**Kick-off memo: weldable BNC coaxial vacuum feedthrough**

Builders of coaters, plasma tools, microscopes and detectors need to bring one coaxial signal through a chamber wall. They want to weld the feedthrough into their own flange, plug in an ordinary BNC cable outside and fit a wire contact inside. The cable shield is earthed to the chamber.

**Interfaces**
- Air end: 50 ohm BNC jack to IEC 61169-8. Barrel 9.60 to 9.70 mm, studs spanning 10.97 to 11.07 mm, reference face 8.31 to 8.51 mm deep, plug pin 1.32 to 1.37 mm. The socket must hold the smallest pin against 0.56 N.
- Flange: bored 9.60 to 9.65 mm, welded from the vacuum side.
- Vacuum end: a 2.6 mm pin for the contacts customers already stock, with at least 10 mm free.
- Overall length: 50 mm at most.

**Electrical**
- 500 V DC and 3 A.
- Mean impedance within 10% of 50 ohms between the jack's reference face and the weld; VSWR no more than 1.25 up to 1 GHz.

**Vacuum and temperature**
- Helium leakage no more than 1e-9 mbar l/s with one atmosphere across it. Nothing may outgas into ultra-high vacuum.
- It must follow the flange through its 450 °C bake, with the cable off, and work down to -150 °C.

**Handling loads**
- 180 N pull on the cable without permanent set.
- 13 N push on the centre contact during plugging.
- 25 N sideways at the end of the vacuum pin.

**Business**
- 2,000 a year.
- Factory cost no more than €40 each, with little money for tooling.

Processes and suppliers are open. Please come back with a layout, the reasons for it, and a plain verdict on each target.

The designer's answer:

The 450 °C bake decides most of this. PTFE and rubber are out. The glass normally sealed to nickel-iron-cobalt alloy has its strain point near 440 °C, so it would creep in the bake. That leaves alumina brazed to metal. The axial loads on the seal are modest: the atmosphere pushes with 0.1 MPa × 52.8 mm² = 5.3 N, and the plug adds 13 N. Heat is the seal's real load.

**Letting the steel shrink without the ceramic**

The shell is welded to a stainless flange and carries the bayonet, so I make it of 304L. The simplest seal would braze the ceramic straight into its 8.2 mm bore. Between the filler's freezing point and room temperature, steel shrinks about 10 millionths per kelvin more than alumina: 760 K × 10e-6 × 8.2 mm = 0.06 mm. That is 0.76% strain, several times what the steel can take elastically.

So a thin sleeve of Kovar, whose expansion is close to alumina's, goes between them. Its 8.15 mm skirt stands on a shoulder 9.5 mm from the shell's mouth and is brazed over 3 mm. It then narrows to 7.5 mm and carries the insulator's flange on a ledge. Between the joints it touches nothing, and the ceramic never touches the shell. The sleeve's wall is 0.35 mm and the shell's is 0.7 mm at the joint, so the skirt follows the steel.

At the vacuum end, a Kovar cap laps the insulator's spigot by 1.5 mm and closes round the centre rod. Four brazes complete the barrier. Each filler ring lies on the vacuum side of its gap, so the narrow spaces behind open to air and cannot bleed gas into the chamber.

The shell is 26.3 mm long, which puts the flange weld 13.8 mm from the shell's braze. Its rear bore of 8.6 mm leaves a 0.5 mm weld lip and an open 0.55 mm space round the sleeve.

**Fifty ohms with a dense ceramic in the way**

Alumina has a permittivity near 9.4, so a solid filling would pull the impedance far down. I keep the ceramic thin with air round it. In the shell's 6 mm throat, a 2.2 mm socket inside a 3.7 mm nose bored 2.4 mm gives about 47 ohms.

At the flange the ceramic must fill the 6.8 mm sleeve. A 2.2 mm rod there would give about 28 ohms; necked to 1.8 mm it gives 44. The neck runs 2 mm past the flange, where the line rises to about 69 ohms, to offset the cap's bell. That bell is 5.2 mm across in an 8.6 mm bore: 60 × ln(8.6/5.2) = 30 ohms over 2.1 mm. Weighted by length, the mean is about 51 ohms.

**A spring that has been through the furnace**

The conductor is one Kovar rod, so no joint lies between socket and pin. Brazing anneals it, and its socket must still be a spring. The standard also wants the empty tips at least 2.06 mm across. A 1.55 mm bore closed to 1.2 mm would draw them in to 1.85. So the two fingers have a 0.41 mm wall round a 1.38 mm bore and are closed only to 1.25 mm between their tips, which leaves 2.2 - 0.13 = 2.07 mm across. The largest plug pin spreads each by 0.06 mm.

If the slit stopped with the 6 mm bore, the stress would be 3Eδc/L² = 3 × 138,000 × 0.06 × 0.46 / 6² ≈ 320 MPa, too close to the annealed yield of about 345. I run the slit on to 8 mm. The smallest pin bears at the tips, with an estimated 1.7 N a finger. The largest nearly fills the bore and bears deeper. At 4 mm in, the closed fingers stand 1.38 - 0.13 × 4 / 8 = 1.315 mm apart, so a 1.37 mm pin spreads each by 0.0275 mm only 4 mm from its root. I estimate 11 N a finger there; at the root that is 11 N × 4 mm / 0.16 mm³ ≈ 275 MPa, 0.8 of yield and to be tested. At a friction of 0.3 the smallest pin is held by 2 × 1.7 × 0.3 = 1.0 N. A slit of 10.5 mm would halve that to about 0.5 N, short of the 0.56 N asked.

The insulator's nose surrounds all but the first millimetre of the socket and limits how far a crooked plug can force the fingers.

**The bayonet on a thin barrel**

The standard leaves 0.6 mm of wall between the 9.6 mm barrel and the 8.4 mm mouth. Studs cut from the solid would mean a larger bar and milling all round every barrel. I prefer two plain 1.95 mm studs in blind seats 0.15 mm deep, laser welded round the rim. The seats leave 0.45 mm of wall, and the bore that receives the plug stays unbroken. The pair is ground to its 11 mm span after welding.

**Making 2,000 a year for €40**

The shell, studs, sleeve and cap are turned from bar. Deep drawing would suit the two thin cups, but if tools cost €10,000, that is €5 a unit in the first year, an eighth of the budget. Turning asks for bores that open towards the ends, and for the two braze lands of the sleeve, and those of the cap, to be cut in one chucking.

The insulator is pressed isostatically, fired, ground on its outside, and metallised in two bands with bare ceramic between. Its bore stays as fired, so it has 0.1 to 0.15 mm a side round the socket and pin. The conductor starts as drawn 2.6 mm rod, so the vacuum pin needs no turning on its diameter. Filler wire is bought in as silver-copper eutectic, which melts at 780 °C, and coiled into rings.

One furnace run makes all four brazes, which serves the cost aim too. The studs go on first. The shell then stands mouth down, and everything drops in from above: sleeve with its ring, insulator, the next two rings, conductor, cap, last ring. The conductor's shoulder lands on a step in the insulator's bore. That stack sets the socket's tip 3.3 mm from the mouth without a fixture. After brazing at 800 to 830 °C and slow cooling come the finger gauge, leak test and insulation test.

**Against the memo**

- **BNC interface:** not yet met. The main sizes hold: barrel 9.6, stud span 11, reference face 8.35, socket tip 5.05 mm ahead of that face, empty finger tips 2.07 mm across. One departure remains: the ceramic nose is thinner than the standard's plastic one. Plug fit needs testing. Before release the buyer must say whether the thin nose may stay, since a thicker one in alumina would pull the throat below its 47 ohms, and the line there would have to be worked out afresh. The model has no thicker nose.
- **Pin retention, 0.56 N:** 1.0 N estimated; to be tested after the largest pin has been in, since that one strains the fingers to about 0.8 of yield. The smallest pin spreads each finger by only 0.035 mm, and every 0.01 mm lost from that costs about 0.3 N of grip.
- **Flange bore:** met. Behind the first 11 mm the barrel is held to 9.6 h9, and the flange must sit there.
- **Vacuum pin:** met. 2.6 mm, 12.9 mm beyond the cap, 11.9 mm of it straight.
- **Length:** met, 43.6 mm.
- **500 V:** the closest live and earthed metal is 1.65 mm apart, at the cap's filler ring before it melts. Insulation to be tested.
- **3 A:** not yet shown. The slit socket is the smallest section: 3 / 1.97 mm² = 1.5 A/mm², and the whole Kovar rod makes only about 0.05 W. But the bake oxidises the socket in air, so its contact resistance and heating with a plug in must be measured after baking, before release.
- **Impedance:** met, about 51 ohms mean. VSWR at 1 GHz is estimated at 1.08; to be tested. The bell's 30 ohm step is the price of the lapped joint.
- **Leakage:** to be tested on every piece. No polymer is present.
- **450 °C and -150 °C:** every material bears the bake, but skirt and filler yield locally in it. Bake life needs a cycling test. So does the cold end, since Kovar is normally checked for a phase change only down to about -80 °C.
- **180 N cable pull:** to be tested. I estimate 0.9 of yield in the barrel beside the studs. I would like 0.6, which it reaches near 120 N, but the standard fixes that wall. If the barrel takes a set, the shell must change to a steel that is stronger after the furnace, such as 316LN.
- **13 N push:** met. The smallest braze sees 13 / (π × 2.6 × 1.0) = 1.6 MPa in shear, where this filler bears over 100.
- **25 N sideways:** the rod sees 25 × 13.5 / 1.73 = 195 MPa, 0.57 of its annealed yield, and the ceramic spigot 25 × 20.3 / 6.8 = 75 MPa. The spigot isn't shown to hold: the notch at its 0.2 mm root fillet and the stress left by brazing come on top, and have yet to be worked out. The rod's 1 mm braze peaks near 64 MPa in shear; to be tested.
- **€40:** not costed. Bar turning, one furnace run and the absence of drawing tools serve it, but only quotes for the pieces, brazing and tests can settle it.

Two limits go to the customer. Halogens attack the silver, and a leaking unit must be cut out, since nothing in it can be serviced.

design.py (build123d, millimetres) builds the pieces and their assembly, and ends with product, the parts list, where each made piece names the folder of its shop programs. Its other words: bodies: what moves as one, the first standing still; joins: how the copies of a body hold; order: each copy with the way it comes from, and how far; stands: false if it is held, hung or bolted down; mounted: what a wall, door or bench holds; set: formed after fitting; part_of: the larger machine; yearly: how many are made in a year; spec: the ratings, loads, sizes and flows of such a product.

FILE: design.py
"""Weldable BNC coaxial vacuum feedthrough with a grounded shield: 50 ohm, 500 V, 3 A, bakeable to 450 C."""
from math import radians, tan

from build123d import *


# Round pieces lie along their own z, air end at 0. Names in _AT are depths from the shell's mouth.
LENGTH = 43.6
SHELL_D, SHELL_L = 9.6, 26.3
CAP_D, CAP_OUT, CAP_R = 4.5, 4.4, 0.5
PIN_D, PIN_R = 2.6, 1

# BNC jack face, to IEC 61169-8 / MIL-STD-348
MOUTH_D = 8.4
JACK_L = 11  # the barrel is 9.6 +0.1 this far, and 9.6 h9 behind it, where it slips into the flange
STUD_D, STUD_SPAN, STUD_AT = 1.95, 11, 4.25
SOCKET_D, SOCKET_BORE, SOCKET_AT, SOCKET_R = 2.2, 1.38, 3.3, 0.15
SOCKET_DEPTH = 6
SOCKET_CLOSED = 1.25  # between the finger tips, 2.07 across outside: each presses the plug's 1.32 to 1.37 pin with 1.7 to about 11 N
SLIT_W, FINGER_L = 0.4, 8  # two fingers, so long that the annealed alloy springs back from 0.12
NOSE_AT, NOSE_D, NOSE_BORE = 4.3, 3.7, 2.4  # behind the socket's bare tip, ceramic limits the fingers' spread
CONE_AT, CONTACT_AT, CONTACT_D = 6.2, 6.8, 8.12  # squeezes the plug's outer contact
REFERENCE_AT = 8.35  # the plug stops on this face

# Shell, behind the jack
THROAT_D, SLEEVE_AT = 6, 9.5  # the sleeve stands on this shoulder; the ceramic touches the shell nowhere
LAND_BORE = 8.2  # leaves twice the wall of the skirt that is brazed in it, so that the skirt follows the steel
LIP_BORE = 8.6  # leaves a weld lip of 0.5
SEAT_D, SEAT_DEPTH = 2, 0.15  # blind seats that locate the studs

# Ceramic-to-metal seal
WALL, WEB = 0.35, 0.6  # sleeve and cap are thin enough to flex; the step behind the cap's bell
METAL_PLAY, CERAMIC_PLAY = 0.05, 0.1  # braze gaps on diameter, the second with room for metallising
LEAD, TAPER_ANGLE = 0.1, 30  # lead-in chamfers; the sleeve's cone and the way into its land
SKIRT_L = 3  # the sleeve's wide end, brazed in the shell
SLEEVE_BORE, SLEEVE_RIM = 6.8, 0.6  # its narrow end carries the flange on a ledge and stands past it
FLANGE_AT, FLANGE_L, STEM_D, SPIGOT_D = 15, 2, 5.3, 4.4  # the cap's braze ring lies on the step to the spigot
STEM_BORE = 2.9  # clears the pin as fired
CERAMIC_CHAMFER, CERAMIC_R, SPIGOT_R = 0.1, 0.5, 0.2
CAP_L, CAP_BORE_L, CAP_LAP = 7, 5.4, 1.5  # inside the shell the cap widens to a bell that laps the spigot
PIN_BORE, WELL_D, WELL_DEPTH = 2.7, 3.3, 0.6  # the cap's hole, and the well for the pin's braze ring
NECK_D, NECK_L, NECK_ANGLE = 1.8, 4, 25  # matches flange and bell to 50 ohm; its shoulder stands in the insulator
SHELL_WIRE, CERAMIC_WIRE, PIN_WIRE, RING_ARC = 0.5, 0.4, 0.3, 350  # braze rings, as laid before the furnace
DRILL_POINT = 118

RAMP, TAPER, POINT = (0.5 / tan(radians(a)) for a in (NECK_ANGLE, TAPER_ANGLE, DRILL_POINT / 2))  # length per mm of diameter
SEAT_R = SHELL_D / 2 - SEAT_DEPTH
STUD_L = STUD_SPAN / 2 - SEAT_R
SLEEVE_D, LEDGE_BORE, SKIRT_D = SLEEVE_BORE + 2 * WALL, SLEEVE_BORE - 2 * WALL, LAND_BORE - METAL_PLAY
SKIRT_BORE, MITRE = SKIRT_D - 2 * WALL, tan(radians(TAPER_ANGLE / 2))
WAIST_Z, LEDGE_Z = SKIRT_L + (SKIRT_D - SLEEVE_D) * TAPER, FLANGE_AT - SLEEVE_AT
SLEEVE_L = LEDGE_Z + FLANGE_L + SLEEVE_RIM
SKIRT_INSIDE = [(SKIRT_BORE, 0), (SKIRT_BORE, SKIRT_L - WALL * MITRE),
                (SLEEVE_BORE, WAIST_Z - WALL * MITRE), (SLEEVE_BORE, LEDGE_Z - WALL)]
CAP_AT, CAP_BORE = SHELL_L + CAP_OUT - CAP_L, CAP_D - 2 * WALL
BELL_BORE, BELL_L = SPIGOT_D + CERAMIC_PLAY, CAP_LAP + WEB
BELL_D = BELL_BORE + 2 * WALL
FLANGE_D, FLANGE_Z = SLEEVE_BORE - CERAMIC_PLAY, FLANGE_AT - NOSE_AT
STEM_Z, STOP_Z = FLANGE_Z + FLANGE_L, FLANGE_Z + NECK_L
SPIGOT_Z, INSULATOR_L = CAP_AT - CERAMIC_WIRE - NOSE_AT, CAP_AT + CAP_LAP - NOSE_AT
CONDUCTOR_L, NECK_Z = LENGTH - SOCKET_AT, FLANGE_AT - SOCKET_AT
SOCKET_POINT = SOCKET_DEPTH + SOCKET_BORE * POINT
NECK = [(SOCKET_D, NECK_Z - (SOCKET_D - NECK_D) * RAMP), (NECK_D, NECK_Z), (NECK_D, NECK_Z + NECK_L), (PIN_D, NECK_Z + NECK_L)]
JACK_BORE = [(MOUTH_D, 0), (MOUTH_D, CONE_AT), (CONTACT_D, CONTACT_AT), (CONTACT_D, REFERENCE_AT)]
SEAL_BORE = [(LAND_BORE, SLEEVE_AT), (LAND_BORE, SLEEVE_AT + SKIRT_L),
             (LIP_BORE, SLEEVE_AT + SKIRT_L + (LIP_BORE - LAND_BORE) * TAPER), (LIP_BORE, SHELL_L)]

# Braze rings, each at the mouth of its gap: mean diameter and wire
SHELL_RING = (SLEEVE_D + SHELL_WIRE, SHELL_WIRE)
SLEEVE_RING = (SLEEVE_BORE - CERAMIC_WIRE, CERAMIC_WIRE)
CAP_RING = (BELL_BORE + CERAMIC_WIRE, CERAMIC_WIRE)
PIN_RING = (PIN_D + PIN_WIRE, PIN_WIRE)


def half_section(*points):
    """The face to revolve about z, from (diameter, z) corners."""
    with BuildSketch(Plane.XZ) as section:
        Polygon(*[(d / 2, z) for d, z in points], align=None)
    return section.sketch


def rims(part, z):
    """The circular edges at height z, smallest first."""
    return part.edges().filter_by(GeomType.CIRCLE).filter_by_position(Axis.Z, z - 0.01, z + 0.01).sort_by(SortBy.RADIUS)


def make_shell():
    with BuildPart() as shell:
        revolve(half_section((SHELL_D, 0), *JACK_BORE, (THROAT_D, REFERENCE_AT), (THROAT_D, SLEEVE_AT),
                             *SEAL_BORE, (SHELL_D, SHELL_L)))
        with BuildSketch(Plane.YZ.offset(SEAT_R)), Locations((0, STUD_AT)):
            Circle(SEAT_D / 2)
        seat = extrude(amount=SEAT_DEPTH, mode=Mode.PRIVATE)
        with PolarLocations(0, 2):
            add(seat, mode=Mode.SUBTRACT)
    return shell.part


def make_stud():
    with BuildPart() as stud:
        with BuildSketch():
            Circle(STUD_D / 2)
        extrude(amount=STUD_L)
    return stud.part


def make_sleeve():
    with BuildPart() as sleeve:
        revolve(half_section(*SKIRT_INSIDE, (LEDGE_BORE, LEDGE_Z - WALL), (LEDGE_BORE, LEDGE_Z), (SLEEVE_BORE, LEDGE_Z),
                             (SLEEVE_BORE, SLEEVE_L), (SLEEVE_D, SLEEVE_L), (SLEEVE_D, WAIST_Z), (SKIRT_D, SKIRT_L), (SKIRT_D, 0)))
        chamfer(rims(sleeve, 0)[-1], LEAD)
        chamfer(rims(sleeve, SLEEVE_L)[0], LEAD)
    return sleeve.part


def make_insulator():
    with BuildPart() as insulator:
        revolve(half_section((NOSE_BORE, 0), (NOSE_D, 0), (NOSE_D, FLANGE_Z), (FLANGE_D, FLANGE_Z), (FLANGE_D, STEM_Z),
                             (STEM_D, STEM_Z), (STEM_D, SPIGOT_Z), (SPIGOT_D, SPIGOT_Z), (SPIGOT_D, INSULATOR_L),
                             (STEM_BORE, INSULATOR_L), (STEM_BORE, STOP_Z), (NOSE_BORE, STOP_Z)))
        fillet([rims(insulator, z)[0] for z in (FLANGE_Z, STEM_Z)], CERAMIC_R)
        fillet(rims(insulator, SPIGOT_Z)[0], SPIGOT_R)
        chamfer([rims(insulator, z)[-1] for z in (0, FLANGE_Z, STEM_Z, SPIGOT_Z, INSULATOR_L)], CERAMIC_CHAMFER)
    return insulator.part


def make_cap():
    with BuildPart() as cap:
        revolve(half_section((BELL_BORE, 0), (BELL_D, 0), (BELL_D, BELL_L), (CAP_D, BELL_L), (CAP_D, CAP_L), (0, CAP_L),
                             (0, CAP_BORE_L), (CAP_BORE, CAP_BORE_L), (CAP_BORE, CAP_LAP), (BELL_BORE, CAP_LAP)))
        fillet(rims(cap, CAP_L), CAP_R)
        chamfer(rims(cap, 0)[0], LEAD)
        with Locations((0, 0, CAP_L)):
            CounterBoreHole(PIN_BORE / 2, WELL_D / 2, WELL_DEPTH)
    return cap.part


def socket_finger(closing):
    """The half of the socket on +y, its tip leaning in by closing."""
    lean = Vector(0, closing, FINGER_L)
    tip = Plane((0, -closing, 0), x_dir=(1, 0, 0), z_dir=lean)
    with BuildPart() as finger:
        with BuildSketch(), Locations(tip.origin):
            Circle(SOCKET_D / 2)
        extrude(amount=lean.length, dir=tip.z_dir)
        fillet(rims(finger, 0), SOCKET_R)
        bore = half_section((0, -LEAD), (SOCKET_BORE + 4 * LEAD, -LEAD), (SOCKET_BORE, LEAD), (SOCKET_BORE, SOCKET_DEPTH), (0, SOCKET_POINT))
        revolve(tip * bore, Axis(tip.origin, tip.z_dir), mode=Mode.SUBTRACT)
        split(bisect_by=Plane(tip.origin, z_dir=tip.y_dir).offset(SLIT_W / 2))
    return finger.part


def make_conductor(mouth=SOCKET_CLOSED):
    """One rod, socket to pin. With mouth=SOCKET_BORE it is the blank, before the fingers are closed."""
    finger = socket_finger((SOCKET_BORE - mouth) / 2)
    with BuildPart() as conductor:
        revolve(half_section((0, FINGER_L), (SOCKET_D, FINGER_L), *NECK, (PIN_D, CONDUCTOR_L), (0, CONDUCTOR_L)))
        fillet(rims(conductor, CONDUCTOR_L), PIN_R)
        with PolarLocations(0, 2):
            add(finger)
    return conductor.part


def make_braze_ring(mean_d, wire):
    """An open hoop of filler wire."""
    with BuildPart() as ring:
        with BuildSketch(Plane.XZ), Locations((mean_d / 2, 0)):
            Circle(wire / 2)
        revolve(revolution_arc=RING_ARC)
    return ring.part


def at(depth):
    """A place on the axis, which runs along +x from the mouth; the studs point up and down."""
    return Location((depth, 0, STUD_SPAN / 2), (0, 90, 0))


if __name__ == "__main__":
    stud = make_stud()
    assembly = Compound(children=[
        at(0) * make_shell(),  # Shell-1
        *[at(STUD_AT) * place * Rot(Y=90) * stud for place in PolarLocations(SEAT_R, 2)],  # Stud
        at(SLEEVE_AT) * make_sleeve(),  # Sleeve-1
        at(NOSE_AT) * make_insulator(),  # Insulator-1
        at(SOCKET_AT) * make_conductor(),  # Conductor-1
        at(CAP_AT) * make_cap(),  # Cap-1
        at(SLEEVE_AT + WAIST_Z + SHELL_WIRE / 2 * MITRE) * make_braze_ring(*SHELL_RING),  # Shell braze ring-1
        at(FLANGE_AT + FLANGE_L + CERAMIC_WIRE / 2) * make_braze_ring(*SLEEVE_RING),  # Sleeve braze ring-1
        at(CAP_AT - CERAMIC_WIRE / 2) * make_braze_ring(*CAP_RING),  # Cap braze ring-1
        at(CAP_AT + CAP_L - WELL_DEPTH + PIN_WIRE / 2) * make_braze_ring(*PIN_RING),  # Pin braze ring-1
    ])

STAINLESS, SEALING_ALLOY, ALUMINA = "stainless steel 304L", "nickel alloy Kovar", "ceramic Al2O3"
FILLER_ALLOY = "silver-copper eutectic 72/28, AWS BVAg-8"  # melts at 780 C
FILLER = "fine silver"  # only stands in for the eutectic above, which is what the rings are made of; fine silver would not melt in this furnace run
REAR = {"from": [1, 0, 0], "travel": LENGTH}

product = {
    "name": "BNC coaxial vacuum feedthrough",
    "yearly": 2000,
    "pieces": {
        "Shell": {"folder": "shell", "material": STAINLESS, "finish": "matt steel"},
        "Stud": {"folder": "stud", "material": STAINLESS, "finish": "matt steel"},
        "Sleeve": {"folder": "sleeve", "material": SEALING_ALLOY, "finish": "matt nickel"},
        "Insulator": {"folder": "insulator", "material": ALUMINA, "finish": "white ceramic"},
        "Conductor": {"folder": "conductor", "material": SEALING_ALLOY, "finish": "matt nickel", "set": True},
        "Cap": {"folder": "cap", "material": SEALING_ALLOY, "finish": "matt nickel"},
        **{f"{joint} braze ring": {"folder": f"{joint.lower()}_braze_ring", "material": FILLER, "finish": "silver"}
           for joint in ("Shell", "Sleeve", "Cap", "Pin")},
    },
    "bodies": {"feedthrough": ["Shell-1"]},
    "joins": [
        # pulsed laser welds round the rim of each seat, into the full wall; no electrode presses on the bore
        ["Stud-1", "Shell-1", "weld"], ["Stud-2", "Shell-1", "weld"],
        # the four vacuum-tight joints; each ring melts into its joint, but is drawn whole and brazed to one side
        ["Sleeve-1", "Shell-1", "braze"], ["Shell braze ring-1", "Sleeve-1", "braze"],
        ["Insulator-1", "Sleeve-1", "braze"], ["Sleeve braze ring-1", "Sleeve-1", "braze"],
        ["Cap-1", "Insulator-1", "braze"], ["Cap braze ring-1", "Cap-1", "braze"],
        ["Conductor-1", "Cap-1", "braze"], ["Pin braze ring-1", "Conductor-1", "braze"],
    ],
    "order": [
        {"put": ["Shell-1"]},
        {"put": ["Stud-1"], "from": [0, 0, -1], "travel": 5},
        {"put": ["Stud-2"], "from": [0, 0, 1], "travel": 5},
        # stacked mouth down, each piece on one seat, and brazed in one run
        {"group": "sleeve", "steps": [{"put": ["Sleeve-1"]}, {"put": ["Shell braze ring-1"], **REAR}]},
        *[{"put": [copy], **REAR} for copy in ("@sleeve", "Insulator-1", "Sleeve braze ring-1", "Cap braze ring-1",
                                               "Conductor-1", "Cap-1", "Pin braze ring-1")],
    ],
    "stands": False,
    "mounted": ["Shell-1"],
    "part_of": "vacuum chamber",
    "spec": {
        "size": [LENGTH, SHELL_D, STUD_SPAN],
        "mates": [["Shell-1", "BNC jack", at(0).position, [-1, 0, 0]],
                  ["Shell-1", "weld end 9.6", at(SHELL_L).position, [1, 0, 0]],
                  ["Conductor-1", "contact pin 2.6", at(LENGTH).position, [1, 0, 0]]],
        "vacuum": ["Shell-1", "Sleeve-1", "Insulator-1", "Cap-1", "Conductor-1",
                   "Shell braze ring-1", "Sleeve braze ring-1", "Cap braze ring-1", "Pin braze ring-1"],
        "mbar": 1e-10, "bar": 1, "bake_c": 450, "range_c": [-150, 450], "volts": 500, "amps": 3, "ohms": 50, "grams": 7,
        "loads": [{"on": "Conductor-1", "newtons": 13, "way": [1, 0, 0]},  # the plug's push
                  *[{"on": copy, "newtons": 90, "way": [-1, 0, 0]} for copy in ("Stud-1", "Stud-2")]],  # a hard pull on the cable
    },
}
